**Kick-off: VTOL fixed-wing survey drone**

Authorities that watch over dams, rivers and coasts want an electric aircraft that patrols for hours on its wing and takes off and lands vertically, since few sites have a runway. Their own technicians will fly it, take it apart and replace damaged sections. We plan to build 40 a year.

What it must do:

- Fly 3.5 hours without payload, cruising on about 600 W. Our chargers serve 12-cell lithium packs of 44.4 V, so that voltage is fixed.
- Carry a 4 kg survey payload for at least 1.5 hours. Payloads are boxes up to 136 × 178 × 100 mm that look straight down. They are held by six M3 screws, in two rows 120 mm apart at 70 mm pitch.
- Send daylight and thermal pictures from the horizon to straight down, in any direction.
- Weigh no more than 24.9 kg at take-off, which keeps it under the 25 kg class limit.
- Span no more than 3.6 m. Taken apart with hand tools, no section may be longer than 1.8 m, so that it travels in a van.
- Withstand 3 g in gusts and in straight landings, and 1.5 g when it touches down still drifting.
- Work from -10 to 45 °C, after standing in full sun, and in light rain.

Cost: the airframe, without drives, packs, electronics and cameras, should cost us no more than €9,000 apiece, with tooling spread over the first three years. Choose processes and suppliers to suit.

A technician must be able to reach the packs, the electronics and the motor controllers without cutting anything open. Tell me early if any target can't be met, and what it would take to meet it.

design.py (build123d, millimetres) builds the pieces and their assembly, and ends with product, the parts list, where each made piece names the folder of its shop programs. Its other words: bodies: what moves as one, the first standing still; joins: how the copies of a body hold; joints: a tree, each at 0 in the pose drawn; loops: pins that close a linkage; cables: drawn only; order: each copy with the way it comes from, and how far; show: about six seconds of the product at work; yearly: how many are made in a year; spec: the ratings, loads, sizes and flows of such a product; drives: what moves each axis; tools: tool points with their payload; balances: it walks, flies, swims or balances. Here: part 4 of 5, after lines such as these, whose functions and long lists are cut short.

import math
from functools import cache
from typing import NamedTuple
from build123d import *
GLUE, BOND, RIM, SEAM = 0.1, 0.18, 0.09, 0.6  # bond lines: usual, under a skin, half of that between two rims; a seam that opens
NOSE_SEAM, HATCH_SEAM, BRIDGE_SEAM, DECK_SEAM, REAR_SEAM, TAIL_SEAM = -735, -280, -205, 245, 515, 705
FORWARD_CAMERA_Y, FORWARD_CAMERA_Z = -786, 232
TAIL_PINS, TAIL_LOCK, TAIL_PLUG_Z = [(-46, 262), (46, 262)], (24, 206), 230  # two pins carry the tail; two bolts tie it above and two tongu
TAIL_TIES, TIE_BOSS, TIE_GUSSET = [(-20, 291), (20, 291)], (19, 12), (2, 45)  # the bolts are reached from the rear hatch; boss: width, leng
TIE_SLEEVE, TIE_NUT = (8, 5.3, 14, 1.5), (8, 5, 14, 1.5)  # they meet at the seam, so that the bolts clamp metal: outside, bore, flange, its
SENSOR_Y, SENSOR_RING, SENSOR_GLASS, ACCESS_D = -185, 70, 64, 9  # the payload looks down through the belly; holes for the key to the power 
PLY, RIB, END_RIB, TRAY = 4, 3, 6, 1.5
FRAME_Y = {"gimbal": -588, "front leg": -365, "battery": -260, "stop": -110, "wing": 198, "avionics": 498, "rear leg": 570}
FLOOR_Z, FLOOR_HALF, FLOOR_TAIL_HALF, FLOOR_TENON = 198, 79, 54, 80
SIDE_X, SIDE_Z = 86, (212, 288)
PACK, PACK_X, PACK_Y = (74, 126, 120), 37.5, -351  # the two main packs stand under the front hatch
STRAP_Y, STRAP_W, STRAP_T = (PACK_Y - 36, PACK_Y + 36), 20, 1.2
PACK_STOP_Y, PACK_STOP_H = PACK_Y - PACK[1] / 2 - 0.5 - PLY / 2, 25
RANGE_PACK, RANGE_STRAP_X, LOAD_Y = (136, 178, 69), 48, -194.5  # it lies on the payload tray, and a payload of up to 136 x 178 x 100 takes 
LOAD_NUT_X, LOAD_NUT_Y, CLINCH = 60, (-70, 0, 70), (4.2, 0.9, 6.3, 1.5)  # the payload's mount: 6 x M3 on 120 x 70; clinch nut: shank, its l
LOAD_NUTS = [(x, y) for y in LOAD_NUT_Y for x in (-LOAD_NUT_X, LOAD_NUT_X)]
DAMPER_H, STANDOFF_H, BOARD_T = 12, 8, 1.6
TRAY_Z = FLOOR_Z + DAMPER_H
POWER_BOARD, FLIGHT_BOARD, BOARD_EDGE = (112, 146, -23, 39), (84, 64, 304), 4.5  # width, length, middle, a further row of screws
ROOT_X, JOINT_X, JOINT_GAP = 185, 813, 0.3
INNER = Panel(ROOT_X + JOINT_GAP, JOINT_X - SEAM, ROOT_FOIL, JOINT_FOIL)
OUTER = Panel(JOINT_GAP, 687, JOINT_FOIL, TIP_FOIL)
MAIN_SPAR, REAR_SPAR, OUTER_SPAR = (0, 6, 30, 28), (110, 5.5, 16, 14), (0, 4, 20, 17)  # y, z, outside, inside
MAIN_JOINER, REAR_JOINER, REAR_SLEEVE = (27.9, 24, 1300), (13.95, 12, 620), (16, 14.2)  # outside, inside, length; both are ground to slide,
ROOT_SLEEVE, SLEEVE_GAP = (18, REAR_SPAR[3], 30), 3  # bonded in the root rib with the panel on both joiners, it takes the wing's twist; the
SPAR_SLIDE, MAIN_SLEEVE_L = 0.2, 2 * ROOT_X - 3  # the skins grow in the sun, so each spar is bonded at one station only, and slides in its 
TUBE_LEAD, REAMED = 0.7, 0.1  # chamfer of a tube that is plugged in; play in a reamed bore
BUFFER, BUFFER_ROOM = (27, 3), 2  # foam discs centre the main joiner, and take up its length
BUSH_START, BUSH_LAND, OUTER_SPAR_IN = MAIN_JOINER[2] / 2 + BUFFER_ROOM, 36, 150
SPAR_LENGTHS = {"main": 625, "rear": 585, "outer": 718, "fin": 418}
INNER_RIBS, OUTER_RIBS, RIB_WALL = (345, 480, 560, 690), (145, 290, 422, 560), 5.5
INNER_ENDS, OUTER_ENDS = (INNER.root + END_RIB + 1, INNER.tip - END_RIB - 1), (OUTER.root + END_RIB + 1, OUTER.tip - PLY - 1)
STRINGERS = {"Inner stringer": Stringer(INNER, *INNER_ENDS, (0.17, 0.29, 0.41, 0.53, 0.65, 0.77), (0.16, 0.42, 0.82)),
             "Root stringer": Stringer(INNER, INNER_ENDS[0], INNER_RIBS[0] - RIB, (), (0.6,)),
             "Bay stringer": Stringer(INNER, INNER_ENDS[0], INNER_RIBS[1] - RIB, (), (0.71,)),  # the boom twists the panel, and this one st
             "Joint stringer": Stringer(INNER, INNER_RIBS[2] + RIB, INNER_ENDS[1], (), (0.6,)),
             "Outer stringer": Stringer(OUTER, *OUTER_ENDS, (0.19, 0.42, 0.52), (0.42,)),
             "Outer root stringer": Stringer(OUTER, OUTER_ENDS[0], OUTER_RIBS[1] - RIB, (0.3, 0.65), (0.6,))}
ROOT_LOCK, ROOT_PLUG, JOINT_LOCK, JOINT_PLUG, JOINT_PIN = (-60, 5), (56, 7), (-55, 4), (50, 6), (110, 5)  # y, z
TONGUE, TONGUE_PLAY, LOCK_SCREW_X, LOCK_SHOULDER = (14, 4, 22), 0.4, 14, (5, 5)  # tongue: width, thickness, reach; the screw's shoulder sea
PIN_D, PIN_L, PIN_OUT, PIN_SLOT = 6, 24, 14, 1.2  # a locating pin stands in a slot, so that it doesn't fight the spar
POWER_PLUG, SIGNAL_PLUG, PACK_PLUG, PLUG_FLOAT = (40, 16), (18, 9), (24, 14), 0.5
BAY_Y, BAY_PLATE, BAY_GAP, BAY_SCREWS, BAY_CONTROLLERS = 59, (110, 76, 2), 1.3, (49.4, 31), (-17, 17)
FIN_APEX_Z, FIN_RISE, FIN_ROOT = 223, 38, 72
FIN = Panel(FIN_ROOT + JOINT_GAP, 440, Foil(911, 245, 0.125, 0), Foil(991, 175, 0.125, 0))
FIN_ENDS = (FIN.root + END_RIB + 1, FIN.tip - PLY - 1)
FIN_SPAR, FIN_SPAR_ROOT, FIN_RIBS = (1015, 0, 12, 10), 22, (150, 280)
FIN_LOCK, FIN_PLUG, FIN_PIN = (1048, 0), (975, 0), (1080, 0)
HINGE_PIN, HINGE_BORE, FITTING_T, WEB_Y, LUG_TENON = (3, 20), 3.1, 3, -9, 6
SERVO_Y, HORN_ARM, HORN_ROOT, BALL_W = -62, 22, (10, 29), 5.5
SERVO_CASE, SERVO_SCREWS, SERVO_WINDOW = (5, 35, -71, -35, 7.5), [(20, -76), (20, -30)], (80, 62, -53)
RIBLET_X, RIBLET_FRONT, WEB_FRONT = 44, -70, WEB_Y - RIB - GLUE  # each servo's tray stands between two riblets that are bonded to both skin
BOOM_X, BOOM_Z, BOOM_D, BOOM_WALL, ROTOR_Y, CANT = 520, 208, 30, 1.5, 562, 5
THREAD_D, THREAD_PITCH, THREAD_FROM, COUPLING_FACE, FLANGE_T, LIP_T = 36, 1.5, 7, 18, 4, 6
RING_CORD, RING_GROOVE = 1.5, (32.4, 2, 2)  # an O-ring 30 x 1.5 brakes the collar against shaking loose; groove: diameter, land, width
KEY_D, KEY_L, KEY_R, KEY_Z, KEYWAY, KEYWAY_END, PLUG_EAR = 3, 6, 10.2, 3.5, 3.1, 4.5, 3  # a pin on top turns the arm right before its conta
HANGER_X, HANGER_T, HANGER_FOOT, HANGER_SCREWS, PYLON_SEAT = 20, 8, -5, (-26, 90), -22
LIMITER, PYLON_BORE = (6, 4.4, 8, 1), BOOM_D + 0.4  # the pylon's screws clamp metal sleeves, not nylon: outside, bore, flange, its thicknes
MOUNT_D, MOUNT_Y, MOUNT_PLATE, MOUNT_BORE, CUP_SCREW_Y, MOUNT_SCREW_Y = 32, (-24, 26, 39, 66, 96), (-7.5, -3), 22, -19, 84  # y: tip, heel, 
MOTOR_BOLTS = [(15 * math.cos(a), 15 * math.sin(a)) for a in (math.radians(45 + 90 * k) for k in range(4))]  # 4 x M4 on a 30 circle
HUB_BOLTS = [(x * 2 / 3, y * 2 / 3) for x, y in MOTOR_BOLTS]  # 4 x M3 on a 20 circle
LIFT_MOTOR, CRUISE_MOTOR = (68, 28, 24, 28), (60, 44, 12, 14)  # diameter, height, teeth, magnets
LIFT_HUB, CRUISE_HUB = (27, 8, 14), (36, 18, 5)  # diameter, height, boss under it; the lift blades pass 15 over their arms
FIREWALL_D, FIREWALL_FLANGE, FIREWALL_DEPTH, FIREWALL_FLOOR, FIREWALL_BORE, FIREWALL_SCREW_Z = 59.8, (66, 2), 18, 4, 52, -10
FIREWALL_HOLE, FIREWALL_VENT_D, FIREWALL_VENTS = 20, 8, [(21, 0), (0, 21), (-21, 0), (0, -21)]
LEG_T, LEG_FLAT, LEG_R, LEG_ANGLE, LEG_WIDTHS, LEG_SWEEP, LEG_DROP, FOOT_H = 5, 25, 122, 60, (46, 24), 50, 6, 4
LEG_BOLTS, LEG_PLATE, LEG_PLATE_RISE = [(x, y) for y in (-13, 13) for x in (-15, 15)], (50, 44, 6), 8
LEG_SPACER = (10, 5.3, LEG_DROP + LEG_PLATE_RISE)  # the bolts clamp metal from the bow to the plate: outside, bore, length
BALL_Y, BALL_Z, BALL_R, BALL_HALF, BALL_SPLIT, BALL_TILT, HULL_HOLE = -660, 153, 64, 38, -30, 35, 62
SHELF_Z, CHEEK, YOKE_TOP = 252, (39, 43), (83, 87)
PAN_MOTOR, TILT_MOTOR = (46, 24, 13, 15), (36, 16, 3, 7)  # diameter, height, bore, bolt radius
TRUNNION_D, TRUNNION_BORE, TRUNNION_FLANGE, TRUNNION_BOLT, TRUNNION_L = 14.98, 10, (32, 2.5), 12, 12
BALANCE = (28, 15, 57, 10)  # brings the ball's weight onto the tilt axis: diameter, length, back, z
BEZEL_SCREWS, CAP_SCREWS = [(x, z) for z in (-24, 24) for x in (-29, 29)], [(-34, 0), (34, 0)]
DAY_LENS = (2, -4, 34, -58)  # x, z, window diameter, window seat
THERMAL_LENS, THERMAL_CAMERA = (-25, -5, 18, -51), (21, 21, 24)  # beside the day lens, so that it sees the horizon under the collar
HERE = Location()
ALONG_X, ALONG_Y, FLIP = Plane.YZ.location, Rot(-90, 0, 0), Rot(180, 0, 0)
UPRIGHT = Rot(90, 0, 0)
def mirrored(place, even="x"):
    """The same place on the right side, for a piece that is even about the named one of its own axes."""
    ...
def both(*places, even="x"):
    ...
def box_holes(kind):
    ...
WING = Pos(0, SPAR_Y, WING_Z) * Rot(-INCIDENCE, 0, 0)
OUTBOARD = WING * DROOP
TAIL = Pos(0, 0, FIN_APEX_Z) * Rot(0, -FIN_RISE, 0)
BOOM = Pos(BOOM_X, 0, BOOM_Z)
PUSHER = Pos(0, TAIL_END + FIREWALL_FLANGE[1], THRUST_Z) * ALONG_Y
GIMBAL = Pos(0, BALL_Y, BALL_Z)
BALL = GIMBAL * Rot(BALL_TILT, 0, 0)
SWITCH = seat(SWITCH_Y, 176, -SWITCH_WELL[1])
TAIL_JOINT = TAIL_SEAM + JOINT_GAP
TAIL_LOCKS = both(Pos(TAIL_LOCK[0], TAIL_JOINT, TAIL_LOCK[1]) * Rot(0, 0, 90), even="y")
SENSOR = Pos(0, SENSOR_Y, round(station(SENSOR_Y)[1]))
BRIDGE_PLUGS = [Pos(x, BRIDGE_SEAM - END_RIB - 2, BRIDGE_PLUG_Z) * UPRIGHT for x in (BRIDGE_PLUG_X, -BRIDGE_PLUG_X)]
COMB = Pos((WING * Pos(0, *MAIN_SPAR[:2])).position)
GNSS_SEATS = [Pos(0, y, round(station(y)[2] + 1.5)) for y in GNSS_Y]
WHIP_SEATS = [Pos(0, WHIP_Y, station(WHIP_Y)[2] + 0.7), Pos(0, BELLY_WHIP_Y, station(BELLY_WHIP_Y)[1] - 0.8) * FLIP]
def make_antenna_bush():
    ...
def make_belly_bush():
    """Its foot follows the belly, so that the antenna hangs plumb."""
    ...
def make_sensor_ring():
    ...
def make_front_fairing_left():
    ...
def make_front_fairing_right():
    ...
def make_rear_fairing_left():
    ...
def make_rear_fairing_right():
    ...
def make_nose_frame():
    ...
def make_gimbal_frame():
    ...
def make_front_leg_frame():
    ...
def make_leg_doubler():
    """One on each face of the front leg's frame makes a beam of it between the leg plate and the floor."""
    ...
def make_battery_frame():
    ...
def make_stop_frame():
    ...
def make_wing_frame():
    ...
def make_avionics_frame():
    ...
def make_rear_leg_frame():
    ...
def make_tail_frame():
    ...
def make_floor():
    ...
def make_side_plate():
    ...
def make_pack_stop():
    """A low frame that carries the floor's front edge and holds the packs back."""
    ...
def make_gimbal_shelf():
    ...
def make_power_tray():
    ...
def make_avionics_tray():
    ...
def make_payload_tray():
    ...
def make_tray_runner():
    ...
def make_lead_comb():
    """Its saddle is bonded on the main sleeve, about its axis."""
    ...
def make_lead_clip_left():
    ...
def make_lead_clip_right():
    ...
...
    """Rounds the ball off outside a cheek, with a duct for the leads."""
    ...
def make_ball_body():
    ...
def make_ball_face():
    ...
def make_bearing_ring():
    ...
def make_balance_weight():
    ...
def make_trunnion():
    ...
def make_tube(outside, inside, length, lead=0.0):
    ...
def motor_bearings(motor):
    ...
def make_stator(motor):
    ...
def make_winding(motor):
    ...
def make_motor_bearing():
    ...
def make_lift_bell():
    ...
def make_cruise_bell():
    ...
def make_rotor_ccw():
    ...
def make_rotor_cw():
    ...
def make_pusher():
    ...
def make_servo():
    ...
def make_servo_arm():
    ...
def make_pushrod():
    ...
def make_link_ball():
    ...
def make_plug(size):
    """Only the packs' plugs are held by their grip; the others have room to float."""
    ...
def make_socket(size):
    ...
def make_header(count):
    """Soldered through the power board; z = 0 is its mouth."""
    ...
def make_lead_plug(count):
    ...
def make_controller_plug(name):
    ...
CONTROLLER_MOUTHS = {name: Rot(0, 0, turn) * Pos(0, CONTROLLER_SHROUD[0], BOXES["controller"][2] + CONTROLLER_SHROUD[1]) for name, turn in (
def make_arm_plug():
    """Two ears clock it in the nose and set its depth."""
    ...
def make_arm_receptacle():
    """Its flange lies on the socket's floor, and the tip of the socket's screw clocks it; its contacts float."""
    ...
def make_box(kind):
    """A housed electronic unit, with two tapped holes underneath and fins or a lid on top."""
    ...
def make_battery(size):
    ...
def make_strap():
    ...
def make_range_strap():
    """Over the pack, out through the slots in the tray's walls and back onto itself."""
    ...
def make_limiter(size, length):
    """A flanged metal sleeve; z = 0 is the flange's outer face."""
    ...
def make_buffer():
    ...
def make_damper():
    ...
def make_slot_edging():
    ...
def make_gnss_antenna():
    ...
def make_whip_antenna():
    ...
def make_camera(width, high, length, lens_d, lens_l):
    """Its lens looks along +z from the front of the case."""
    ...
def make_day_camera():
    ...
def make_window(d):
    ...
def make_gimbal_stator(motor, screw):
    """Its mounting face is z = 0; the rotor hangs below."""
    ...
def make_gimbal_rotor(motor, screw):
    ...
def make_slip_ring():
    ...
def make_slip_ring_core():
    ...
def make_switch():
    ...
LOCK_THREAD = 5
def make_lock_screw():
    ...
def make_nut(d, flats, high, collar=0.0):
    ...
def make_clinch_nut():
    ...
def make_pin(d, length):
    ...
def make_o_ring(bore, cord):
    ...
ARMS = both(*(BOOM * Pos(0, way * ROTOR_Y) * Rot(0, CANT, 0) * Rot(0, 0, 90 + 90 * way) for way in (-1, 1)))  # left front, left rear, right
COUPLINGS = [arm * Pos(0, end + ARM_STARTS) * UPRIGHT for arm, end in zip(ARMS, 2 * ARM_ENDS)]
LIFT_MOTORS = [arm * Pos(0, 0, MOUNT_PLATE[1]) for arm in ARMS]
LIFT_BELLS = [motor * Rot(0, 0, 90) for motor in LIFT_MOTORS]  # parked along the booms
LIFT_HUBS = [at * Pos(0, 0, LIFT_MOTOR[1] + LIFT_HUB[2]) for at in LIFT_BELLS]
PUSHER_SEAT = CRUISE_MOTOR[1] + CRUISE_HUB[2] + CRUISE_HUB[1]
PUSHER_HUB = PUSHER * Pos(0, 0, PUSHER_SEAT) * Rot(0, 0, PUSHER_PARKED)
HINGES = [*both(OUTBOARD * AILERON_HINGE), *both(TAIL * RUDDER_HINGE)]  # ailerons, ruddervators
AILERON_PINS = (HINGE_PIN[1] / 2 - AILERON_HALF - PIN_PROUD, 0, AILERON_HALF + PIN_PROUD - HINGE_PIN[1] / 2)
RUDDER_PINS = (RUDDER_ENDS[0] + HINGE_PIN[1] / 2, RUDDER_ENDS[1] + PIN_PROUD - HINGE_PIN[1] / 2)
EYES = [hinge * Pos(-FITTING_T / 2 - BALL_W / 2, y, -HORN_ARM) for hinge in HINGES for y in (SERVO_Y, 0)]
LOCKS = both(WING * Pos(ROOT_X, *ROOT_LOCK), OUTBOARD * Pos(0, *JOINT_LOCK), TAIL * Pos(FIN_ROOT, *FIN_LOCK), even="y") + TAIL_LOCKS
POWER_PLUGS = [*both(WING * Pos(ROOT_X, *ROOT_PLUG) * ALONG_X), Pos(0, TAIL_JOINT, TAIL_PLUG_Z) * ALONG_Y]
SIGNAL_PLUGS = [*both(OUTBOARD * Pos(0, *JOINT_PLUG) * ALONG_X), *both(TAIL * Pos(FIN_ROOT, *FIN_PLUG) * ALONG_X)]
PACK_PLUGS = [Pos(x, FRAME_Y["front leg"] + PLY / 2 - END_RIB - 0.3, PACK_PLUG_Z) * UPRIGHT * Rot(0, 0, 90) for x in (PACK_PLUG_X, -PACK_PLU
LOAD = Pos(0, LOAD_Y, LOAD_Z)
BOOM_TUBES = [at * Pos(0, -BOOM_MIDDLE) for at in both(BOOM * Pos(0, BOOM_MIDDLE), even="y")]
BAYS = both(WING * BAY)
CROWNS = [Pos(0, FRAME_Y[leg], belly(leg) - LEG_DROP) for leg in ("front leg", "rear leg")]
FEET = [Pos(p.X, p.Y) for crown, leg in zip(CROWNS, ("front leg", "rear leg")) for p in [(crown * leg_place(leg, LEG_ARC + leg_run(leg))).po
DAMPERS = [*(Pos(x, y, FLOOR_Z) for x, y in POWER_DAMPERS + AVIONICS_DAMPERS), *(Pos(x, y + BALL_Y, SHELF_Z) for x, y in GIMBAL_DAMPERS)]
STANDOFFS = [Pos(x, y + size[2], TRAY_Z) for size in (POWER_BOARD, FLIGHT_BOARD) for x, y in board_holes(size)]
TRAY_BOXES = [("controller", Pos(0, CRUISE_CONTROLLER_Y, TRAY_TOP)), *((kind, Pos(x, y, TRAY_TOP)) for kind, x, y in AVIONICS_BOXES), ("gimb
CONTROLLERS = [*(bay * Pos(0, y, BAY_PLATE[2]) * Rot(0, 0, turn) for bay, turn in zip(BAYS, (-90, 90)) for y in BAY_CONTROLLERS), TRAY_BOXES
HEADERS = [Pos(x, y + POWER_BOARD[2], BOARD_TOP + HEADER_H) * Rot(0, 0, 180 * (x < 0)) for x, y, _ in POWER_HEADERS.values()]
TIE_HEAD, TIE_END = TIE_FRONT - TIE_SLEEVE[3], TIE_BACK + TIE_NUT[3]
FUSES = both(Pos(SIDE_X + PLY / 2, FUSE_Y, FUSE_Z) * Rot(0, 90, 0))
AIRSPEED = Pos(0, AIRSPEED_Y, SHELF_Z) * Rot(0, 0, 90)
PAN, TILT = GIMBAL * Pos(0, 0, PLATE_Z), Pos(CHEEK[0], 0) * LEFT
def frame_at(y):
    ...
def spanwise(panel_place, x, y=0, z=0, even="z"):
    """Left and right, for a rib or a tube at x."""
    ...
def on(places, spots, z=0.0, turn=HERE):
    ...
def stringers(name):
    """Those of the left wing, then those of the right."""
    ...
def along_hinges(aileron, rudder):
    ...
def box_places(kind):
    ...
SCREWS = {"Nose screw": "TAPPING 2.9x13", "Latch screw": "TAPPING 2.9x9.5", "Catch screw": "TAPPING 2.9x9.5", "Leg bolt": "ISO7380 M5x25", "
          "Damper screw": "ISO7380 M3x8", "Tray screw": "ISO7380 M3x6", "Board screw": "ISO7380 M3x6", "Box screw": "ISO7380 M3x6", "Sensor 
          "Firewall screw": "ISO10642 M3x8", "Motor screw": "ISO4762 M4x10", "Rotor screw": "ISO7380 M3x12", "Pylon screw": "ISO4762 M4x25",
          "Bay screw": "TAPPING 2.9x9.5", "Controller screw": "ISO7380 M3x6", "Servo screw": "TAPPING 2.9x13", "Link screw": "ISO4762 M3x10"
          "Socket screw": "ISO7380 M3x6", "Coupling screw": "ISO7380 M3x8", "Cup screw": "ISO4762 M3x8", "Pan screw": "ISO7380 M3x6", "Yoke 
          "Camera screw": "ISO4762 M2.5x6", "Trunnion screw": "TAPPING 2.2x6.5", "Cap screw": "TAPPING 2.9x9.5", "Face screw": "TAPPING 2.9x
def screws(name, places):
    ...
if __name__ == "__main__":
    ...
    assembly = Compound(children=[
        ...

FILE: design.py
        Pos(0, FORWARD_CAMERA_Y, FORWARD_CAMERA_Z) * UPRIGHT * make_camera(19, 19, 16, 12, 19),  # Forward camera-1
        *[at * make_gnss_antenna() for at in GNSS_SEATS],  # GNSS antenna
        WHIP_SEATS[0] * make_antenna_bush(),  # Antenna bush-1
        WHIP_SEATS[1] * make_belly_bush(),  # Belly bush-1
        *[at * Pos(0, 0, 1.5) * make_whip_antenna() for at in WHIP_SEATS],  # Whip antenna
        *[at * Pos(0, 0, z) * FLIP * make_nut(6, 10, 3) for places, z in ((GNSS_SEATS, -6), (WHIP_SEATS, -4.5)) for at in places],  # Antenna nut
        SWITCH * make_switch(),  # Arming switch-1
        SWITCH * make_nut(7, 10, 2),  # Switch nut-1
        frame_at(NOSE_SEAM + PLY / 2) * make_nose_frame(),  # Nose frame-1
        frame_at(FRAME_Y["gimbal"]) * make_gimbal_frame(),  # Gimbal frame-1
        frame_at(FRAME_Y["front leg"]) * make_front_leg_frame(),  # Front leg frame-1
        *[frame_at(FRAME_Y["front leg"] + way * (PLY / 2 + GLUE + END_RIB / 2)) * make_leg_doubler() for way in (-1, 1)],  # Leg doubler
        frame_at(FRAME_Y["battery"]) * make_battery_frame(),  # Battery frame-1
        frame_at(FRAME_Y["stop"]) * make_stop_frame(),  # Stop frame-1
        frame_at(FRAME_Y["wing"]) * make_wing_frame(),  # Wing frame-1
        frame_at(FRAME_Y["avionics"]) * make_avionics_frame(),  # Avionics frame-1
        frame_at(FRAME_Y["rear leg"]) * make_rear_leg_frame(),  # Rear leg frame-1
        frame_at(TAIL_SEAM - END_RIB / 2) * make_tail_frame(),  # Tail frame-1
        Pos(0, 0, FLOOR_Z - PLY / 2) * make_floor(),  # Floor-1
        *[at * make_side_plate() for at in spanwise(HERE, SIDE_X)],  # Side plate
        Pos(0, BALL_Y, SHELF_Z - PLY / 2) * make_gimbal_shelf(),  # Gimbal shelf-1
        CROWNS[0] * make_front_leg(),  # Front leg-1
        CROWNS[1] * make_rear_leg(),  # Rear leg-1
        CROWNS[0] * make_front_saddle(),  # Front saddle-1
        CROWNS[1] * make_rear_saddle(),  # Rear saddle-1
        *[at * Pos(0, 0, LEG_DROP + LEG_PLATE_RISE + LEG_PLATE[2] / 2) * Rot(0, 0, turn) * make_leg_plate() for at, turn in zip(CROWNS, (0, 180))],  # Leg plate
        *[at * make_tube(*LEG_SPACER) for at in on(CROWNS, LEG_BOLTS)],  # Leg spacer
        *screws("Leg bolt", on(CROWNS, LEG_BOLTS, -LEG_T, FLIP)),  # Leg bolt
        *[at * make_foot() for foot in FEET for at in both(foot, even="y")],  # Foot
        *[Pos(x, PACK_Y, FLOOR_Z) * make_battery(PACK) for x in (PACK_X, -PACK_X)],  # Battery
        *[Pos(0, y, FLOOR_Z + (PACK[2] - PLY) / 2) * UPRIGHT * make_strap() for y in STRAP_Y],  # Strap
        *[at * make_socket(PACK_PLUG) for at in PACK_PLUGS],  # Pack socket
        *[at * make_plug(PACK_PLUG) for at in PACK_PLUGS],  # Pack plug
        frame_at(PACK_STOP_Y) * make_pack_stop(),  # Pack stop-1
        LOAD * make_payload_tray(),  # Payload tray-1
        *[at * make_clinch_nut() for at in on([LOAD], LOAD_NUTS, 0, FLIP)],  # Payload nut
        *[LOAD * Pos(x, 0, -PLY / 2) * make_tray_runner() for x in (LOAD_NUT_X, -LOAD_NUT_X)],  # Tray runner
        LOAD * Pos(0, 0, TRAY) * make_battery(RANGE_PACK),  # Range pack-1
        *[LOAD * Pos(x, 0) * make_range_strap() for x in (RANGE_STRAP_X, -RANGE_STRAP_X)],  # Range strap
        BRIDGE_PLUGS[1] * make_socket(SIGNAL_PLUG),  # Payload socket-1
        SENSOR * make_sensor_ring(),  # Sensor ring-1
        SENSOR * make_window(SENSOR_GLASS),  # Sensor window-1
        *[at * make_box("fuse") for at in FUSES],  # Fuse holder
        *screws("Fuse screw", on(FUSES, box_holes("fuse"), -PLY, FLIP)),  # Fuse screw
        *[at * make_damper() for at in DAMPERS],  # Damper
        *screws("Damper screw", on(DAMPERS, [(0, 0)], -PLY, FLIP)),  # Damper screw
        *screws("Tray screw", on(DAMPERS, [(0, 0)], DAMPER_H + TRAY)),  # Tray screw
        Pos(0, 0, TRAY_Z + TRAY / 2) * make_power_tray(),  # Power tray-1
        Pos(0, 0, TRAY_Z + TRAY / 2) * make_avionics_tray(),  # Avionics tray-1
        *[at * make_tube(4.2, 3, STANDOFF_H) for at in STANDOFFS],  # Standoff
        Pos(0, POWER_BOARD[2], TRAY_Z + STANDOFF_H) * make_power_board(),  # Power board-1
        *[at * make_header(4) for at in HEADERS[:2]],  # Pack header
        *[at * make_header(2) for at in HEADERS[2:]],  # Drive header
        *[at * make_lead_plug(4) for at in HEADERS[:2]],  # Pack lead plug
        *[at * make_lead_plug(2) for at in HEADERS[2:]],  # Drive lead plug
        COMB * make_lead_comb(),  # Lead comb-1
        HERE * make_lead_clip_left(),  # Lead clip left-1
        HERE * make_lead_clip_right(),  # Lead clip right-1
        Pos(0, FLIGHT_BOARD[2], TRAY_Z + STANDOFF_H) * make_flight_computer(),  # Flight computer-1
        *screws("Board screw", on(STANDOFFS, [(0, 0)], STANDOFF_H + BOARD_T)),  # Board screw
        *[at * make_box("controller") for at in CONTROLLERS],  # Motor controller
        *[at * CONTROLLER_MOUTHS["supply"] * make_controller_plug("supply") for at in CONTROLLERS],  # Supply plug
        *[at * CONTROLLER_MOUTHS["motor"] * make_controller_plug("motor") for at in CONTROLLERS],  # Motor plug
        *[at * make_box("receiver") for at in box_places("receiver")],  # GNSS receiver
        *[at * make_box("radio") for at in box_places("radio")],  # Radio
        *[at * make_box("video") for at in box_places("video")],  # Video computer
        *[at * make_box("modem") for at in box_places("modem")],  # Modem
        *[at * make_box("gimbal") for at in box_places("gimbal")],  # Gimbal controller
        *screws("Box screw", [spot for kind, at in TRAY_BOXES for spot in on([at], box_holes(kind), -TRAY, FLIP)]),  # Box screw
        AIRSPEED * make_box("airspeed"),  # Airspeed sensor-1
        *screws("Sensor screw", on([AIRSPEED], box_holes("airspeed"), -PLY, FLIP)),  # Sensor screw
        *[at * make_socket(POWER_PLUG) for at in POWER_PLUGS],  # Power socket
        *[at * make_plug(POWER_PLUG) for at in POWER_PLUGS],  # Power plug
        *[at * make_socket(SIGNAL_PLUG) for at in SIGNAL_PLUGS],  # Servo socket
        *[at * make_plug(SIGNAL_PLUG) for at in SIGNAL_PLUGS],  # Servo plug
        HERE * make_tail_boom(),  # Tail boom-1
        *[at * make_limiter(TIE_SLEEVE, TAIL_SEAM - TIE_HEAD) for at in on([frame_at(TIE_HEAD)], TAIL_TIES, 0, FLIP)],  # Tail sleeve
        *[at * make_limiter(TIE_NUT, TIE_END - TAIL_SEAM) for at in on([frame_at(TIE_END)], TAIL_TIES)],  # Tail nut
        *screws("Tail bolt", on([frame_at(TIE_HEAD)], TAIL_TIES)),  # Tail bolt
        HERE * make_tail_cone(),  # Tail cone-1
        PUSHER * make_firewall(),  # Firewall-1
        *[at * make_tube(FIREWALL_VENT_D - GLUE, 5, FIREWALL_FLOOR + 2) for at in on([PUSHER], FIREWALL_VENTS, -FIREWALL_FLOOR - 2)],  # Wire sleeve
        *screws("Firewall screw", FIREWALL_SCREWS),  # Firewall screw
        PUSHER * make_stator(CRUISE_MOTOR),  # Cruise stator-1
        PUSHER * make_winding(CRUISE_MOTOR),  # Cruise winding-1
        *[PUSHER * Pos(0, 0, z) * make_motor_bearing() for z in motor_bearings(CRUISE_MOTOR)],  # Cruise bearing
        PUSHER * make_cruise_bell(),  # Cruise bell-1
        PUSHER_HUB * FLIP * make_pusher(),  # Pusher-1
        PUSHER_HUB * make_tube(16, 8.4, 1.6),  # Pusher washer-1
        PUSHER_HUB * Pos(0, 0, 1.6) * make_nut(8, 13, 6.8, 2.4),  # Pusher nut-1
        WING * make_front_fairing_left(),  # Front fairing left-1
        WING * make_front_fairing_right(),  # Front fairing right-1
        WING * make_rear_fairing_left(),  # Rear fairing left-1
        WING * make_rear_fairing_right(),  # Rear fairing right-1
        WING * Pos(-MAIN_SLEEVE_L / 2, *MAIN_SPAR[:2]) * ALONG_X * make_tube(*MAIN_SPAR[2:], MAIN_SLEEVE_L),  # Main sleeve-1
        WING * Pos(0.5 - ROOT_X, *REAR_SPAR[:2]) * ALONG_X * make_tube(*REAR_SLEEVE, 2 * ROOT_X - 1),  # Rear sleeve-1
        WING * Pos(-MAIN_JOINER[2] / 2, *MAIN_SPAR[:2]) * ALONG_X * make_tube(*MAIN_JOINER, TUBE_LEAD),  # Main joiner-1
        WING * Pos(-REAR_JOINER[2] / 2, *REAR_SPAR[:2]) * ALONG_X * make_tube(*REAR_JOINER, TUBE_LEAD),  # Rear joiner-1
        WING * make_inner_top_skin_left(),  # Inner top skin left-1
        WING * make_inner_top_skin_right(),  # Inner top skin right-1
        WING * make_inner_bottom_skin_left(),  # Inner bottom skin left-1
        WING * make_inner_bottom_skin_right(),  # Inner bottom skin right-1
        WING * make_inner_tape_left(),  # Inner tape left-1
        WING * make_inner_tape_right(),  # Inner tape right-1
        *[at * make_inner_stringer() for at in stringers("Inner stringer")],  # Inner stringer
        *[at * make_root_stringer() for at in stringers("Root stringer")],  # Root stringer
        *[at * make_bay_stringer() for at in stringers("Bay stringer")],  # Bay stringer
        *[at * make_joint_stringer() for at in stringers("Joint stringer")],  # Joint stringer
        *[at * make_tube(*MAIN_SPAR[2:], SPAR_LENGTHS["main"]) for at in spanwise(WING, INNER.root, *MAIN_SPAR[:2], "x")],  # Main spar
        *[at * make_tube(*REAR_SPAR[2:], SPAR_LENGTHS["rear"]) for at in spanwise(WING, INNER.root + ROOT_SLEEVE[2] + SLEEVE_GAP, *REAR_SPAR[:2], "x")],  # Rear spar
        *[at * make_tube(*ROOT_SLEEVE) for at in spanwise(WING, INNER.root, *REAR_SPAR[:2], "x")],  # Root sleeve
        *[at * make_root_rib() for at in spanwise(WING, INNER.root + END_RIB / 2)],  # Root rib
        *[at * make_inner_rib_a() for at in spanwise(WING, INNER_RIBS[0])],  # Inner rib A
        *[at * make_inner_rib_b() for at in spanwise(WING, INNER_RIBS[1])],  # Inner rib B
        *[at * make_inner_rib_c() for at in spanwise(WING, INNER_RIBS[2])],  # Inner rib C
        *[at * make_inner_rib_d() for at in spanwise(WING, INNER_RIBS[3])],  # Inner rib D
        *[at * make_joint_rib() for at in spanwise(OUTBOARD, -JOINT_GAP - END_RIB / 2)],  # Joint rib
        *[at * make_boom_hanger() for at in both(*(WING * Pos(BOOM_X + x, 0) * ALONG_X for x in (-HANGER_X, HANGER_X)), even="z")],  # Boom hanger
        *[at * make_spar_bush() for at in both(WING, even="y")],  # Spar bush
        *[at * make_buffer() for at in spanwise(WING, BUSH_START - BUFFER[1], *MAIN_SPAR[:2], "x")],  # Joiner buffer
        *[at * make_tongue() for at in LOCKS],  # Tongue
        *[at * make_lock_block() for at in (LOCKS[1], LOCKS[4], *TAIL_LOCKS)],  # Lock block
        *[at * make_lock_screw() for at in on(LOCKS, [(-LOCK_SCREW_X, 0)], -TONGUE[1] / 2 - LOCK_SHOULDER[1], FLIP)],  # Lock screw
        *[at * make_heat_plate() for at in BAYS],  # Heat plate
        *[at * Pos(0, 0, BAY_PLATE[2]) * Rot(0, 0, turn) * make_bay_cleat() for at in BAYS for turn in (0, 180)],  # Bay cleat
        *screws("Bay screw", on(BAYS, BAY_HOLES, 0, FLIP)),  # Bay screw
        *screws("Controller screw", on(BAYS, BAY_CONTROLLER_HOLES, 0, FLIP)),  # Controller screw
        OUTBOARD * make_outer_top_skin_left(),  # Outer top skin left-1
        mirrored(OUTBOARD) * make_outer_top_skin_right(),  # Outer top skin right-1
        OUTBOARD * make_outer_bottom_skin_left(),  # Outer bottom skin left-1
        mirrored(OUTBOARD) * make_outer_bottom_skin_right(),  # Outer bottom skin right-1
        OUTBOARD * make_outer_tape_left(),  # Outer tape left-1
        mirrored(OUTBOARD) * make_outer_tape_right(),  # Outer tape right-1
        *[at * make_outer_stringer() for at in stringers("Outer stringer")],  # Outer stringer
        *[at * make_outer_root_stringer() for at in stringers("Outer root stringer")],  # Outer root stringer
        OUTBOARD * make_wing_tip_left(),  # Wing tip left-1
        mirrored(OUTBOARD) * make_wing_tip_right(),  # Wing tip right-1
        *[at * make_tube(*OUTER_SPAR[2:], SPAR_LENGTHS["outer"], TUBE_LEAD) for at in spanwise(OUTBOARD, -OUTER_SPAR_IN, *OUTER_SPAR[:2], "x")],  # Outer spar
        *[at * make_outer_root_rib() for at in spanwise(OUTBOARD, OUTER.root + END_RIB / 2)],  # Outer root rib
        *[at * make_outer_rib_a() for at in spanwise(OUTBOARD, OUTER_RIBS[0])],  # Outer rib A
        *[at * make_outer_rib_b() for at in spanwise(OUTBOARD, OUTER_RIBS[1])],  # Outer rib B
        *[at * make_outer_rib_c() for at in spanwise(OUTBOARD, OUTER_RIBS[2])],  # Outer rib C
        *[at * make_outer_rib_d() for at in spanwise(OUTBOARD, OUTER_RIBS[3])],  # Outer rib D
        *[at * make_tip_rib() for at in spanwise(OUTBOARD, OUTER.tip - PLY / 2)],  # Tip rib
        *[at * make_aileron_web() for at in both(HINGES[0] * Pos(0, WEB_Y - RIB / 2) * UPRIGHT, even="z")],  # Aileron web
        *[at * make_pin(PIN_D, PIN_L) for at in [*spanwise(OUTBOARD, -PIN_OUT, *JOINT_PIN, "x"), *spanwise(TAIL, FIN_ROOT - PIN_OUT, *FIN_PIN, "x"), *on([frame_at(TAIL_JOINT - PIN_OUT)], TAIL_PINS, 0, FLIP)]],  # Locating pin
        TAIL * make_fin_top_skin_left(),  # Fin top skin left-1
        mirrored(TAIL) * make_fin_top_skin_right(),  # Fin top skin right-1
        TAIL * make_fin_bottom_skin_left(),  # Fin bottom skin left-1
        mirrored(TAIL) * make_fin_bottom_skin_right(),  # Fin bottom skin right-1
        *[at * make_fin_tape() for at in both(TAIL, even="z")],  # Fin tape
        *[at * make_fin_tip() for at in both(TAIL, even="z")],  # Fin tip
        *[at * make_tube(*FIN_SPAR[2:], SPAR_LENGTHS["fin"], TUBE_LEAD) for at in spanwise(TAIL, FIN_SPAR_ROOT, *FIN_SPAR[:2], "x")],  # Fin spar
        *[at * make_fin_root_rib() for at in spanwise(TAIL, FIN.root + END_RIB / 2)],  # Fin root rib
        *[at * make_fin_rib_a() for at in spanwise(TAIL, FIN_RIBS[0])],  # Fin rib A
        *[at * make_fin_rib_b() for at in spanwise(TAIL, FIN_RIBS[1])],  # Fin rib B
        *[at * make_fin_tip_rib() for at in spanwise(TAIL, FIN.tip - PLY / 2)],  # Fin tip rib
        *[at * make_fin_web() for at in both(HINGES[2] * Pos(0, WEB_Y - RIB / 2) * UPRIGHT, even="z")],  # Fin web
        *[at * Rot(0, turn, 0) * make_aileron_half() for at in HINGES[:2] for turn in (180, 0)],  # Aileron half
        *[at * make_ruddervator() for at in both(HINGES[2], even="z")],  # Ruddervator
        *[at * make_hinge_lug() for at in along_hinges(AILERON_LUGS, RUDDER_LUGS)],  # Hinge lug
        *[at * Pos(0, 0, -HINGE_PIN[1] / 2) * make_pin(*HINGE_PIN) for at in along_hinges(AILERON_PINS, RUDDER_PINS)],  # Hinge pin
        *[at * ALONG_X * make_horn() for at in HINGES],  # Horn
        *[at * make_servo_tray() for at in HINGES],  # Servo tray
        *[at * make_aileron_riblet_a() for at in both(HINGES[0] * Pos(-RIBLET_X, 0) * ALONG_X, even="z")],  # Aileron riblet A
        *[at * make_aileron_riblet_b() for at in both(HINGES[0] * Pos(RIBLET_X, 0) * ALONG_X, even="z")],  # Aileron riblet B
        *[at * make_fin_riblet_a() for at in both(HINGES[2] * Pos(-RIBLET_X, 0) * ALONG_X, even="z")],  # Fin riblet A
        *[at * make_fin_riblet_b() for at in both(HINGES[2] * Pos(RIBLET_X, 0) * ALONG_X, even="z")],  # Fin riblet B
        *[at * make_servo() for at in HINGES],  # Servo
        *[at * Pos(0, SERVO_Y) * make_servo_arm() for at in HINGES],  # Servo arm
        *[at * make_pushrod() for at in EYES[1::2]],  # Pushrod
        *[at * ALONG_X * make_link_ball() for at in EYES],  # Link ball
        *screws("Link screw", [at * Pos(-BALL_W / 2, 0) * RIGHT for at in EYES]),  # Link screw
        *[at * make_aileron_servo_cover() for at in HINGES[:2]],  # Aileron servo cover
        *[at * make_fin_servo_cover() for at in HINGES[2:]],  # Fin servo cover

        *screws("Servo screw", on(HINGES, SERVO_SCREWS, -8, FLIP)),  # Servo screw
        *[at * make_pylon() for at in both(BOOM)],  # Pylon
        *[at * make_limiter(LIMITER, HANGER_FOOT - PYLON_SEAT) for at in both(*on([WING], PYLON_SCREWS, PYLON_SEAT))],  # Pylon sleeve
        *screws("Pylon screw", both(*on([WING], PYLON_SCREWS, PYLON_SEAT, FLIP))),  # Pylon screw
        *[at * make_boom_tube() for at in BOOM_TUBES],  # Boom tube
        *[at * TUBE_PIN * Pos(0, 0, -BOOM_WALL) * make_pin(KEY_D, KEY_L) for at in BOOM_TUBES],  # Tube pin
        *[at * make_slot_edging() for at in both(BOOM)],  # Slot edging
        *[at * make_boom_socket() for at in COUPLINGS],  # Boom socket
        *screws("Socket screw", [at * SOCKET_SCREW for at in COUPLINGS]),  # Socket screw
        *[at * KEY * make_pin(KEY_D, KEY_L) for at in COUPLINGS],  # Boom key
        *screws("Coupling screw", [at * COUPLING_SCREW for at in COUPLINGS]),  # Coupling screw
        *[at * make_arm_receptacle() for at in COUPLINGS],  # Arm receptacle
        *[at * make_arm_plug() for at in COUPLINGS],  # Arm plug
        *[at * make_arm_spigot() for at in COUPLINGS],  # Arm spigot
        *[at * make_collar() for at in COUPLINGS],  # Collar
        *[at * Pos(0, 0, ARM_STARTS + RING_GROOVE[1] + RING_GROOVE[2] / 2) * make_o_ring(BOOM_D, RING_CORD) for at in COUPLINGS],  # Collar ring
        *[at * make_front_arm() for at in ARMS[::2]],  # Front arm
        *[at * make_rear_arm() for at in ARMS[1::2]],  # Rear arm
        *screws("Arm screw", [arm * at for arm, end in zip(ARMS, 2 * ARM_ENDS) for at in arm_screws(end)]),  # Arm screw
        *[at * make_motor_mount() for at in ARMS],  # Motor mount
        *[at * make_motor_cup() for at in ARMS],  # Motor cup
        *screws("Cup screw", on(ARMS, [(0, CUP_SCREW_Y)], MOUNT_PLATE[0] - 4, FLIP)),  # Cup screw
        *[at * make_stator(LIFT_MOTOR) for at in LIFT_MOTORS],  # Lift stator
        *[at * make_winding(LIFT_MOTOR) for at in LIFT_MOTORS],  # Lift winding
        *[at * Pos(0, 0, z) * make_motor_bearing() for at in LIFT_MOTORS for z in motor_bearings(LIFT_MOTOR)],  # Lift bearing
        *[at * make_lift_bell() for at in LIFT_BELLS],  # Lift bell
        *screws("Motor screw", [*on(ARMS, MOTOR_BOLTS, MOUNT_PLATE[0], FLIP), *on([PUSHER], MOTOR_BOLTS, -FIREWALL_FLOOR, FLIP)]),  # Motor screw
        *[at * make_rotor_cw() for at in LIFT_HUBS[::3]],  # Rotor CW
        *[at * make_rotor_ccw() for at in LIFT_HUBS[1:3]],  # Rotor CCW
        *screws("Rotor screw", on(LIFT_HUBS, HUB_BOLTS, LIFT_HUB[1])),  # Rotor screw
        PAN * Pos(0, 0, TRAY / 2) * make_payload_plate(),  # Payload plate-1
        PAN * make_gimbal_stator(PAN_MOTOR, 3),  # Pan stator-1
        PAN * make_gimbal_rotor(PAN_MOTOR, 3),  # Pan rotor-1
        PAN * make_slip_ring(),  # Slip ring-1
        PAN * make_slip_ring_core(),  # Slip ring core-1
        *screws("Pan screw", on([PAN], PAN_BOLTS, TRAY)),  # Pan screw
        GIMBAL * make_yoke(),  # Yoke-1
        *screws("Yoke screw", on([GIMBAL], PAN_BOLTS, YOKE_TOP[0], FLIP)),  # Yoke screw
        *[GIMBAL * side * make_yoke_cap() for side in (LEFT, RIGHT)],  # Yoke cap
        *screws("Cap screw", on([GIMBAL * LEFT, GIMBAL * RIGHT], CAP_SCREWS, CAP_SEAT)),  # Cap screw
        GIMBAL * TILT * make_gimbal_stator(TILT_MOTOR, 2.5),  # Tilt stator-1
        BALL * TILT * make_gimbal_rotor(TILT_MOTOR, 2.5),  # Tilt rotor-1
        *screws("Cheek screw", on([GIMBAL * LEFT], TILT_BOLTS, CHEEK[1])),  # Cheek screw
        *screws("Ball screw", on([BALL * TILT], TILT_BOLTS, -TILT_MOTOR[1] - 3, FLIP)),  # Ball screw
        GIMBAL * RIGHT * Pos(0, 0, CHEEK[1]) * make_trunnion(),  # Trunnion-1
        GIMBAL * RIGHT * Pos(0, 0, CHEEK[1] - TRUNNION_L) * make_tube(TRUNNION_BORE - GLUE, 8, TRUNNION_L + TRUNNION_FLANGE[1]),  # Trunnion liner-1
        *screws("Trunnion screw", on([GIMBAL * RIGHT], TRUNNION_BOLTS, CHEEK[1] + TRUNNION_FLANGE[1])),  # Trunnion screw
        GIMBAL * RIGHT * Pos(0, 0, BALL_HALF - 5) * make_tube(17.9, 15, 5),  # Tilt bearing inner-1
        BALL * RIGHT * Pos(0, 0, BALL_HALF - 5) * make_tube(24, 18, 5),  # Tilt bearing outer-1
        BALL * RIGHT * Pos(0, 0, BALL_HALF) * make_bearing_ring(),  # Bearing ring-1
        BALL * Pos(0, *BALANCE[2:]) * UPRIGHT * make_balance_weight(),  # Balance weight-1
        BALL * make_ball_body(),  # Ball body-1
        BALL * make_ball_face(),  # Ball face-1
        *screws("Face screw", on([BALL * UPRIGHT], BEZEL_SCREWS, 4 - BALL_SPLIT)),  # Face screw
        BALL * make_day_camera(),  # Day camera-1
        *screws("Camera screw", on([BALL], DAY_SCREWS, DAY_LENS[1] - DAY_CAMERA[1] / 2 - 3, FLIP)),  # Camera screw
        BALL * Pos(THERMAL_LENS[0], THERMAL_LENS[3] + 10, THERMAL_LENS[1]) * UPRIGHT * make_camera(*THERMAL_CAMERA, THERMAL_LENS[2] - 4, 9),  # Thermal camera-1
        BALL * Pos(DAY_LENS[0], DAY_LENS[3], DAY_LENS[1]) * UPRIGHT * make_window(DAY_LENS[2]),  # Day window-1
        BALL * Pos(THERMAL_LENS[0], THERMAL_LENS[3], THERMAL_LENS[1]) * UPRIGHT * make_window(THERMAL_LENS[2]),  # Thermal window-1
    ])


def each(name, k=1, count=1):
    """The k-th set of count copies."""
    return [f"{name}-{n}" for n in range((k - 1) * count + 1, k * count + 1)]


def made(names, material, finish=None, **words):
    return {name: {"folder": name.lower().replace(" ", "_"), "material": material, **({"finish": finish} if finish else {}), **words} for name in names.split(", ")}


def bought(name, finish, grams, material, threads=()):
    return {"bought": name, "finish": finish, "grams": grams, "material": material, **({"threads": list(threads)} if threads else {})}


def carbon(outside, inside, length, kind="carbon fibre tube"):
    return bought(f"{kind} {outside} x {inside:g}, {length} long", "black plastic", round(math.pi / 4 * (outside**2 - inside**2) * length * 0.00155), "carbon fibre")


def thread(d, start, end, male=False):
    return {"male": male, "d": d, "pitch": {2.5: 0.45, 3: 0.5, 4: 0.7, 5: 0.8, 6: 1, 7: 0.75, 8: 1.25, THREAD_D: THREAD_PITCH}[d], "from": list(start), "to": list(end)}


def taps(d, spots, z0, z1):
    return [thread(d, (x, y, z0), (x, y, z1)) for x, y in spots]


def unit_box(kind, name, finish, grams, material="aluminium"):
    return bought(name, finish, grams, material, taps(3, box_holes(kind), 0, 5))


def sided(*names):
    return ", ".join(f"{name} {side}" for name in names for side in SIDES)


def point(place, x=0, y=0, z=0):
    return [round(v, 3) for v in (place * Pos(x, y, z)).position]


def way(place, x=0, y=0, z=0):
    return [round(v, 6) + 0.0 for v in ((place * Pos(x, y, z)).position - place.position).normalized()]


def put(copies, toward=None, travel=60, **words):
    return {"put": [copies] if isinstance(copies, str) else copies, **({"from": list(toward), "travel": travel} if toward else {}), **words}


def group(name, *steps):
    return {"group": name, "steps": list(steps)}


def stringer_copies(panel, k):
    """Each stringer of a panel on one side: its copy, its sizes, its place and the side of its skin."""
    return [(copy, stringer, at, side) for name, stringer in STRINGERS.items() if stringer.panel is panel for lines in [stringer_lines(stringer)]
            for copy, at, (_, side) in zip(each(name, k, len(lines)), stringers(name)[(k - 1) * len(lines):], lines)]


def glued(first, *others):
    return [[first, other, "glue"] for other in others]


SIDES = ("left", "right")
ROTORS = ("left front rotor", "left rear rotor", "right front rotor", "right rear rotor")
SURFACES = ("left aileron", "right aileron", "left ruddervator", "right ruddervator")
PROPELLERS = ("Rotor CW-1", "Rotor CCW-1", "Rotor CCW-2", "Rotor CW-2")
ARM_TUBES = ("Front arm-1", "Rear arm-1", "Front arm-2", "Rear arm-2")
SURFACE_PARTS = (each("Aileron half", 1, 2), each("Aileron half", 2, 2), ["Ruddervator-1"], ["Ruddervator-2"])
SURFACE_LUGS = ((1, 2, 3), (4, 5, 6), (7, 8), (9, 10))
WEBS = ("Aileron web-1", "Aileron web-2", "Fin web-1", "Fin web-2")
RIBLETS = [(f"{name} riblet A-{k}", f"{name} riblet B-{k}") for name in ("Aileron", "Fin") for k in (1, 2)]
SERVO_COVERS = ("Aileron servo cover-1", "Aileron servo cover-2", "Fin servo cover-1", "Fin servo cover-2")
INNER_RIB_NAMES = ("Root rib", "Inner rib A", "Inner rib B", "Inner rib C", "Inner rib D", "Joint rib")
OUTER_RIB_NAMES = ("Outer root rib", "Outer rib A", "Outer rib B", "Outer rib C", "Outer rib D", "Tip rib")
FIN_RIB_NAMES = ("Fin root rib", "Fin rib A", "Fin rib B", "Fin tip rib")
HEADER_COPIES, LEAD_PLUGS = each("Pack header", 1, 2) + each("Drive header", 1, 3), each("Pack lead plug", 1, 2) + each("Drive lead plug", 1, 3)
CAGE_FRAMES = ("Front leg frame-1", "Battery frame-1", "Stop frame-1", "Wing frame-1", "Avionics frame-1")
UP, DOWN, AFT, FORE = (0, 0, 1), (0, 0, -1), (0, 1, 0), (0, -1, 0)
WHITE, BLACK, SILVER = "white paint", "#1c1c1e plastic", "aluminium"
LIFT_UNIT = "outrunner motor 6215, 170 rpm/V, 50 V 1500 W continuous, 2500 W peak, with Hall sensor, plug-in leads and propeller adapter"
CRUISE_UNIT = "outrunner motor 5330, 190 rpm/V, 50 V 1200 W continuous, 2000 W peak, with Hall sensor, plug-in leads and drive pins"
SERVO_UNIT, ROD_UNIT, LATCH_UNIT = "wing servo 15 mm, 7.4 V, 2 N m, steel gears", "pushrod M3 with two ball links", "toggle latch with keeper, 70 long"
PAN_UNIT, TILT_UNIT, RING_UNIT = "gimbal motor 4108 with hollow shaft and encoder, 12 V", "gimbal motor 2806 with encoder, 12 V", "capsule slip ring 12.5 mm, 18 ways, 2 A"

PIECES = {
    **made("Hull, Front hatch, Centre deck, " + sided(*(f"{panel} {face} skin" for panel in ("Inner", "Outer", "Fin") for face in ("top", "bottom"))), "ASA", WHITE),
    **made("Bridge, Rear hatch, Rear deck, Nose cone, Ball collar, Hatch pad, Deck pad, Tail boom, Tail cone, Fin tip, Aileron half, Ruddervator, Aileron servo cover, Fin servo cover, "
           "Pylon, Motor cup, Front saddle, Rear saddle, Antenna bush, Belly bush, Sensor ring, " + sided("Front fairing", "Rear fairing", "Wing tip"), "PA12", WHITE),
    **made("Foot, Deck lip, Spar bush, Lock block, Bay cleat, Servo tray, Lead comb, " + sided("Lead clip"), "PA12", "light grey plastic"),
    **made(", ".join(["Aileron web, Fin web, Aileron riblet A, Aileron riblet B, Fin riblet A, Fin riblet B", *STRINGERS]), "ASA", "white plastic"),
    **made("Yoke, Yoke cap, Ball body, Ball face", "PA12", "#2b2b2b paint"),
    **made(", ".join(["Nose frame, Gimbal frame, Front leg frame, Battery frame, Stop frame, Wing frame, Avionics frame, Rear leg frame, Tail frame, Front bow, Rear bow, Deck bow, Floor, "
                      "Side plate, Pack stop, Leg doubler, Front sill, Rear sill, Hatch rail, Gimbal shelf, Tray runner", *INNER_RIB_NAMES, *OUTER_RIB_NAMES, *FIN_RIB_NAMES]), "plywood"),
    **made("Front leg, Rear leg", "aluminium 7075-T6", "#262626 paint"),
    **made("Boom tube, Front arm, Rear arm", "aluminium 6061-T6", WHITE),
    **made("Power tray, Avionics tray, Payload plate, Payload tray", "aluminium 5052-H32", SILVER),
    **made("Heat plate", "aluminium 6063-T6", SILVER),
    **made("Catch, Rear catch", "aluminium 5052-H32", "#3a3a3a paint"),
    **made("Hinge lug, Trunnion, Bearing ring", "aluminium 6061-T6", SILVER),
    **made("Balance weight", "brass C360", "brass"),
    **made("Horn", "aluminium 6061-T6", "#3a3a3a paint", threads=taps(3, [(0, -HORN_ARM)], -FITTING_T / 2, FITTING_T / 2)),
    **made("Tongue", "stainless steel 304", "stainless steel", threads=taps(4, [(-LOCK_SCREW_X, 0)], -TONGUE[1] / 2, TONGUE[1] / 2)),
    **made("Leg plate, Firewall, Boom hanger, Motor mount, Arm spigot", "aluminium 6061-T6", SILVER),
    **made("Boom socket", "aluminium 6061-T6", SILVER, threads=[thread(THREAD_D, (0, 0, THREAD_FROM), (0, 0, COUPLING_FACE), True)]),
    **made("Collar", "aluminium 6061-T6", SILVER, threads=[thread(THREAD_D, (0, 0, THREAD_FROM), (0, 0, COUPLING_FACE))]),
    **made("Power board, Flight computer", "FR4"),
    **{name: {"bought": size} for name, size in SCREWS.items()},
    **{name: {"bought": size} for name, size in (("Antenna nut", "ISO4035 M6"), ("Pusher nut", "ISO7040 M8"), ("Pusher washer", "ISO7089 M8"), ("Standoff", "STANDOFF M3x8"), ("Payload nut", "CLINCH M3"), ("Collar ring", "ORING 30x1.5"),
       ("Locating pin", "ISO2338 6x24"), ("Hatch pin", "ISO2338 4x12"), ("Hinge pin", "ISO2338 3x20"), ("Boom key", "ISO2338 3x6"), ("Tube pin", "ISO2338 3x6"), ("Tilt bearing inner", "BEARING 6802"), ("Tilt bearing outer", "BEARING 6802"))},
    "Lock screw": bought("shoulder screw 5 x 5, M4, with locking patch", "blackened steel", 2.6, "steel", [thread(4, (0, 0, -LOCK_SHOULDER[1]), (0, 0, -LOCK_SHOULDER[1] - LOCK_THREAD), True)]),
    "Pylon sleeve": bought("flanged compression limiter for M4, 6 x 17", SILVER, 0.7, "aluminium"),
    "Tail sleeve": bought("flanged compression limiter for M5, 8 x 19.5", SILVER, 1.9, "aluminium"),
    "Tail nut": bought("knurled flanged threaded bush M5, 8 x 13.5", "brass", 4.8, "brass", taps(5, [(0, 0)], TIE_END - TAIL_SEAM, 0)),
    "Leg spacer": bought("aluminium spacer for M5, 10 x 14", SILVER, 2.1, "aluminium"),
    **{name: {**bought("glass joining tape 25 wide, cut on the bias and laid in epoxy", "white plastic", round((end - start) * 0.013), "glass fibre"), "flexible": True}
       for names, (start, end) in ((sided("Inner tape"), INNER_ENDS), (sided("Outer tape"), OUTER_ENDS), ("Fin tape", FIN_ENDS)) for name in names.split(", ")},
    "Joiner buffer": bought("self-adhesive foam disc 27 x 3", "black foam", 0.2, "foam"),
    "Arming switch": bought("latching push switch, 7 mm bush, 60 V 1 A", "#b0281e plastic", 4, "PA6", [thread(7, (0, 0, -4), (0, 0, 4), True)]),
    "Switch nut": bought("panel nut M7 x 0.75", "chrome", 0.8, "brass", [thread(7, (0, 0, 0), (0, 0, 2))]),
    "Main sleeve": carbon(*MAIN_SPAR[2:], MAIN_SLEEVE_L), "Rear sleeve": carbon(*REAR_SLEEVE, 2 * ROOT_X - 1), "Root sleeve": carbon(*ROOT_SLEEVE),
    "Main joiner": carbon(*MAIN_JOINER, "ground carbon fibre tube"), "Rear joiner": carbon(*REAR_JOINER, "ground carbon fibre tube"),
    "Main spar": carbon(*MAIN_SPAR[2:], SPAR_LENGTHS["main"]), "Rear spar": carbon(*REAR_SPAR[2:], SPAR_LENGTHS["rear"]),
    "Outer spar": carbon(*OUTER_SPAR[2:], SPAR_LENGTHS["outer"]), "Fin spar": carbon(*FIN_SPAR[2:], SPAR_LENGTHS["fin"]),
    "Lift stator": bought(LIFT_UNIT, "steel", 150, "steel", taps(4, MOTOR_BOLTS, 0, 6)),
    "Lift winding": bought(LIFT_UNIT, "copper", 70, "copper"),
    "Lift bearing": bought(LIFT_UNIT, "steel", 5, "steel"),
    "Lift bell": bought(LIFT_UNIT, "#6a6a6a paint", 145, "aluminium", taps(3, HUB_BOLTS, LIFT_MOTOR[1] + LIFT_HUB[2], LIFT_MOTOR[1] + LIFT_HUB[2] - 5)),
    "Cruise stator": bought(CRUISE_UNIT, "steel", 240, "steel", taps(4, MOTOR_BOLTS, 0, 6)),
    "Cruise winding": bought(CRUISE_UNIT, "copper", 110, "copper"),
    "Cruise bearing": bought(CRUISE_UNIT, "steel", 5, "steel"),
    "Cruise bell": bought(CRUISE_UNIT, "#1c1c1e paint", 190, "aluminium", [thread(8, (0, 0, PUSHER_SEAT - 5), (0, 0, PUSHER_SEAT + 13), True)]),
    "Rotor CW": bought("carbon propeller 23 x 12 inch, clockwise", BLACK, 65, "carbon fibre"),
    "Rotor CCW": bought("carbon propeller 23 x 12 inch, counter-clockwise", BLACK, 65, "carbon fibre"),
    "Pusher": bought("wooden propeller 19 x 13 inch", "walnut", 70, "beech"),
    "Servo": bought(SERVO_UNIT, "#b0281e paint", 40, "aluminium"),
    "Servo arm": bought(SERVO_UNIT, SILVER, 4, "aluminium", [thread(3, (-FITTING_T / 2, 0, -HORN_ARM), (FITTING_T / 2, 0, -HORN_ARM))]),
    "Pushrod": bought(ROD_UNIT, BLACK, 4, "steel"), "Link ball": bought(ROD_UNIT, "brass", 0.7, "brass"),
    "Latch": bought(LATCH_UNIT, "#55565a paint", 12, "stainless steel"), "Keeper": bought(LATCH_UNIT, "stainless steel", 3, "stainless steel"),
    "Battery": bought("semi-solid lithium battery pack 12S 44.4 V 16 Ah, 80 A, 160 A for 20 s, with protection board and thermistor", "#2d3f66 plastic", 2370, "lithium cells"),
    "Range pack": bought("semi-solid lithium battery pack 12S 44.4 V 24 Ah, 120 A, with 125 A fuse, protection board and thermistor", "#2d3f66 plastic", 3550, "lithium cells"),
    "Range strap": {**bought("hook and loop cinch strap 20 x 400", BLACK, 9, "fabric"), "flexible": True},
    "Strap": {**bought("hook and loop battery strap 20 x 650", BLACK, 14, "fabric"), "flexible": True},
    **{name: bought("self-adhesive soft foam tape 5 x 3", "black foam", 1, "foam") for name in ("Front sill seal", "Rear sill seal", "Nose seal", "Bridge seal", "Deck seal", "Rear deck seal")},
    "Slot edging": bought("rubber edge strip for 1.5 mm sheet", "black rubber", 1, "rubber"),
    "Damper": bought("rubber bobbin mount 12 x 12, M3 female both ends", "black rubber", 3, "rubber", taps(3, [(0, 0)], 0, 5) + taps(3, [(0, 0)], DAMPER_H, DAMPER_H - 5)),
    "Pack socket": bought("anti-spark battery socket, 2 poles 140 A", "#e0a81e plastic", 14, "PA6"), "Pack plug": bought("anti-spark battery plug, 2 poles 140 A", "#e0a81e plastic", 14, "PA6"),
    "Power socket": bought("floating blind-mate panel socket, 3 poles 120 A and 10 poles 5 A", BLACK, 18, "PA6"), "Power plug": bought("floating blind-mate panel plug, 3 poles 120 A and 10 poles 5 A", BLACK, 18, "PA6"),
    "Pack header": bought("keyed board header, 4 poles 140 A at 10 pitch", "#e0a81e plastic", 10, "PA6"), "Pack lead plug": bought("keyed latching plug, 4 poles 140 A at 10 pitch", "#e0a81e plastic", 10, "PA6"),
    "Drive header": bought("keyed board header, 2 poles 140 A at 10 pitch", "#b0281e plastic", 5, "PA6"), "Drive lead plug": bought("keyed latching plug, 2 poles 140 A at 10 pitch", "#b0281e plastic", 5, "PA6"),
    "Supply plug": bought("keyed latching angled plug, 2 poles 80 A and 4 signals", "#b0281e plastic", 3, "PA6"), "Motor plug": bought("keyed latching angled plug, 3 poles 80 A and 3 signals", "#e0a81e plastic", 4, "PA6"),
    "Servo socket": bought("floating blind-mate panel socket, 6 poles 5 A", "#2e7d32 plastic", 3, "PA6"), "Servo plug": bought("floating blind-mate panel plug, 6 poles 5 A", "#2e7d32 plastic", 3, "PA6"),
    "Payload socket": bought("latching panel socket, 6 poles 5 A", "#2e7d32 plastic", 3, "PA6"),
    "Arm receptacle": bought("round socket insert with floating contacts, 3 poles 80 A and 3 signals", "#e0a81e plastic", 9, "PA6"), "Arm plug": bought("round plug insert, 3 poles 80 A and 3 signals", "#e0a81e plastic", 9, "PA6"),
    "Motor controller": unit_box("controller", "brushless speed controller 50 V 80 A with two keyed sockets, isolated CAN and pulse inputs, switched terminator and propeller parking", "#1c1c1e paint", 75),
    "Fuse holder": unit_box("fuse", "covered holder with a bolt-down fuse 58 V 125 A", BLACK, 32, "PA6"),
    "GNSS receiver": unit_box("receiver", "RTK satellite receiver 5 V 1 W with compass", "#8a8d91 paint", 30),
    "Radio": unit_box("radio", "data radio 2.4 GHz, 12 V 5 W", "#1c1c1e paint", 45),
    "Video computer": unit_box("video", "video encoder computer 12 V 8 W", "#1c1c1e paint", 110),
    "Modem": unit_box("modem", "dual-SIM 4G modem 12 V 4 W", "#2d3f66 paint", 60),
    "Gimbal controller": unit_box("gimbal", "two-axis gimbal controller 12 V 1.5 A, CAN with terminator", "#1c1c1e paint", 14),
    "Airspeed sensor": unit_box("airspeed", "differential pressure airspeed sensor 5 V, serial", "#8a8d91 paint", 8),
    "GNSS antenna": bought("helical GNSS antenna with bulkhead stud", BLACK, 25, "ABS", [thread(6, (0, 0, 0), (0, 0, -12), True)]),
    "Whip antenna": bought("whip antenna 0.7 to 2.7 GHz with bulkhead stud", BLACK, 20, "TPE", [thread(6, (0, 0, 0), (0, 0, -12), True)]),
    "Pitot tube": bought("pitot-static tube 10 x 110", "#1c1c1e paint", 16, "aluminium"),
    "Forward camera": bought("board camera 19 x 19, 5 V 1 W", BLACK, 9, "ABS"),
    "Day camera": bought("zoom camera block 10x, 12 V 3 W, with gyro", "#1c1c1e paint", 110, "aluminium", taps(2.5, DAY_SCREWS, DAY_LENS[1] - DAY_CAMERA[1] / 2, DAY_LENS[1] - DAY_CAMERA[1] / 2 + 4)),
    "Thermal camera": bought("thermal camera core 640 x 512, 5 V 1 W", "#8a8d91 paint", 28, "aluminium"),
    "Sensor window": bought("glass window 64 x 2", "clear", 16, "glass"), "Day window": bought("glass window 34 x 2", "clear", 5, "glass"), "Thermal window": bought("germanium window 18 x 2", "#141418 paint", 3, "glass"),
    "Pan stator": bought(PAN_UNIT, "#1c1c1e paint", 60, "aluminium", taps(3, PAN_BOLTS, 0, -5)),
    "Pan rotor": bought(PAN_UNIT, "#1c1c1e paint", 50, "aluminium", taps(3, PAN_BOLTS, -PAN_MOTOR[1], 5 - PAN_MOTOR[1])),
    "Tilt stator": bought(TILT_UNIT, "#1c1c1e paint", 28, "aluminium", taps(2.5, TILT_BOLTS, 0, -5)),
    "Tilt rotor": bought(TILT_UNIT, "#1c1c1e paint", 22, "aluminium", taps(2.5, TILT_BOLTS, -TILT_MOTOR[1], 5 - TILT_MOTOR[1])),
    "Trunnion liner": bought("nylon cable sleeve 10 x 8, cut to length", "white plastic", 0.4, "PA6"), "Wire sleeve": bought("silicone grommet sleeve 8 x 5 x 6", "black rubber", 0.2, "silicone"),
    "Slip ring": bought(RING_UNIT, BLACK, 7, "ABS"), "Slip ring core": bought(RING_UNIT, BLACK, 3, "ABS"),
}

# Hatches, latches, collars and panels are worked by hand on the ground; locked, they count as part of the airframe
BODIES = {"airframe": ["Hull-1"], "pusher": ["Cruise bell-1", "Pusher-1", "Pusher washer-1", "Pusher nut-1"],
          "yoke": ["Pan rotor-1", "Slip ring core-1", "Yoke-1", "Tilt stator-1", "Trunnion-1", "Trunnion liner-1", "Tilt bearing inner-1", *each("Yoke screw", 1, 4), *each("Yoke cap", 1, 2), *each("Cap screw", 1, 4),
                   *each("Cheek screw", 1, 3), *each("Trunnion screw", 1, 2)],
          "ball": ["Tilt rotor-1", "Tilt bearing outer-1", "Bearing ring-1", "Balance weight-1", "Ball body-1", "Ball face-1", "Day camera-1", "Thermal camera-1", "Day window-1", "Thermal window-1", *each("Ball screw", 1, 3),
                   *each("Face screw", 1, 4), *each("Camera screw", 1, 2)]}
JOINTS = [{"name": "pusher", "type": "hinge", "on": "airframe", "moves": "pusher", "at": point(PUSHER, z=20), "axis": FORE},
          {"name": "camera pan", "type": "hinge", "on": "airframe", "moves": "yoke", "at": point(PAN, z=-12), "axis": UP},
          {"name": "camera tilt", "type": "hinge", "on": "yoke", "moves": "ball", "at": point(GIMBAL), "axis": [1, 0, 0], "range": [-20 - BALL_TILT, 100 - BALL_TILT]}]
# The pusher runs only in the air; its controller parks it level for take-off and landing, where an upright blade would be 5 from the ground
DRIVES = [{"joint": "pusher", "by": ["Cruise stator-1", "Cruise bell-1"], "rated": 1.6, "peak": 2.2, "speed": 45000, "brake": False},
          {"joint": "camera pan", "by": ["Pan stator-1", "Pan rotor-1"], "rated": 0.12, "peak": 0.2, "speed": 200, "brake": False},
          {"joint": "camera tilt", "by": ["Tilt stator-1", "Tilt rotor-1"], "rated": 0.05, "peak": 0.08, "speed": 120, "brake": False}]
LOOPS = []
for k, (name, arm) in enumerate(zip(ROTORS, ARMS), 1):
    BODIES[name] = [f"Lift bell-{k}", PROPELLERS[k - 1], *each("Rotor screw", k, 4)]
    JOINTS.append({"name": name, "type": "hinge", "on": "airframe", "moves": name, "at": point(arm, z=8), "axis": way(arm, z=1)})
    DRIVES.append({"joint": name, "by": [f"Lift stator-{k}", f"Lift bell-{k}"], "rated": 2.0, "peak": 3.6, "speed": 36000, "brake": False})
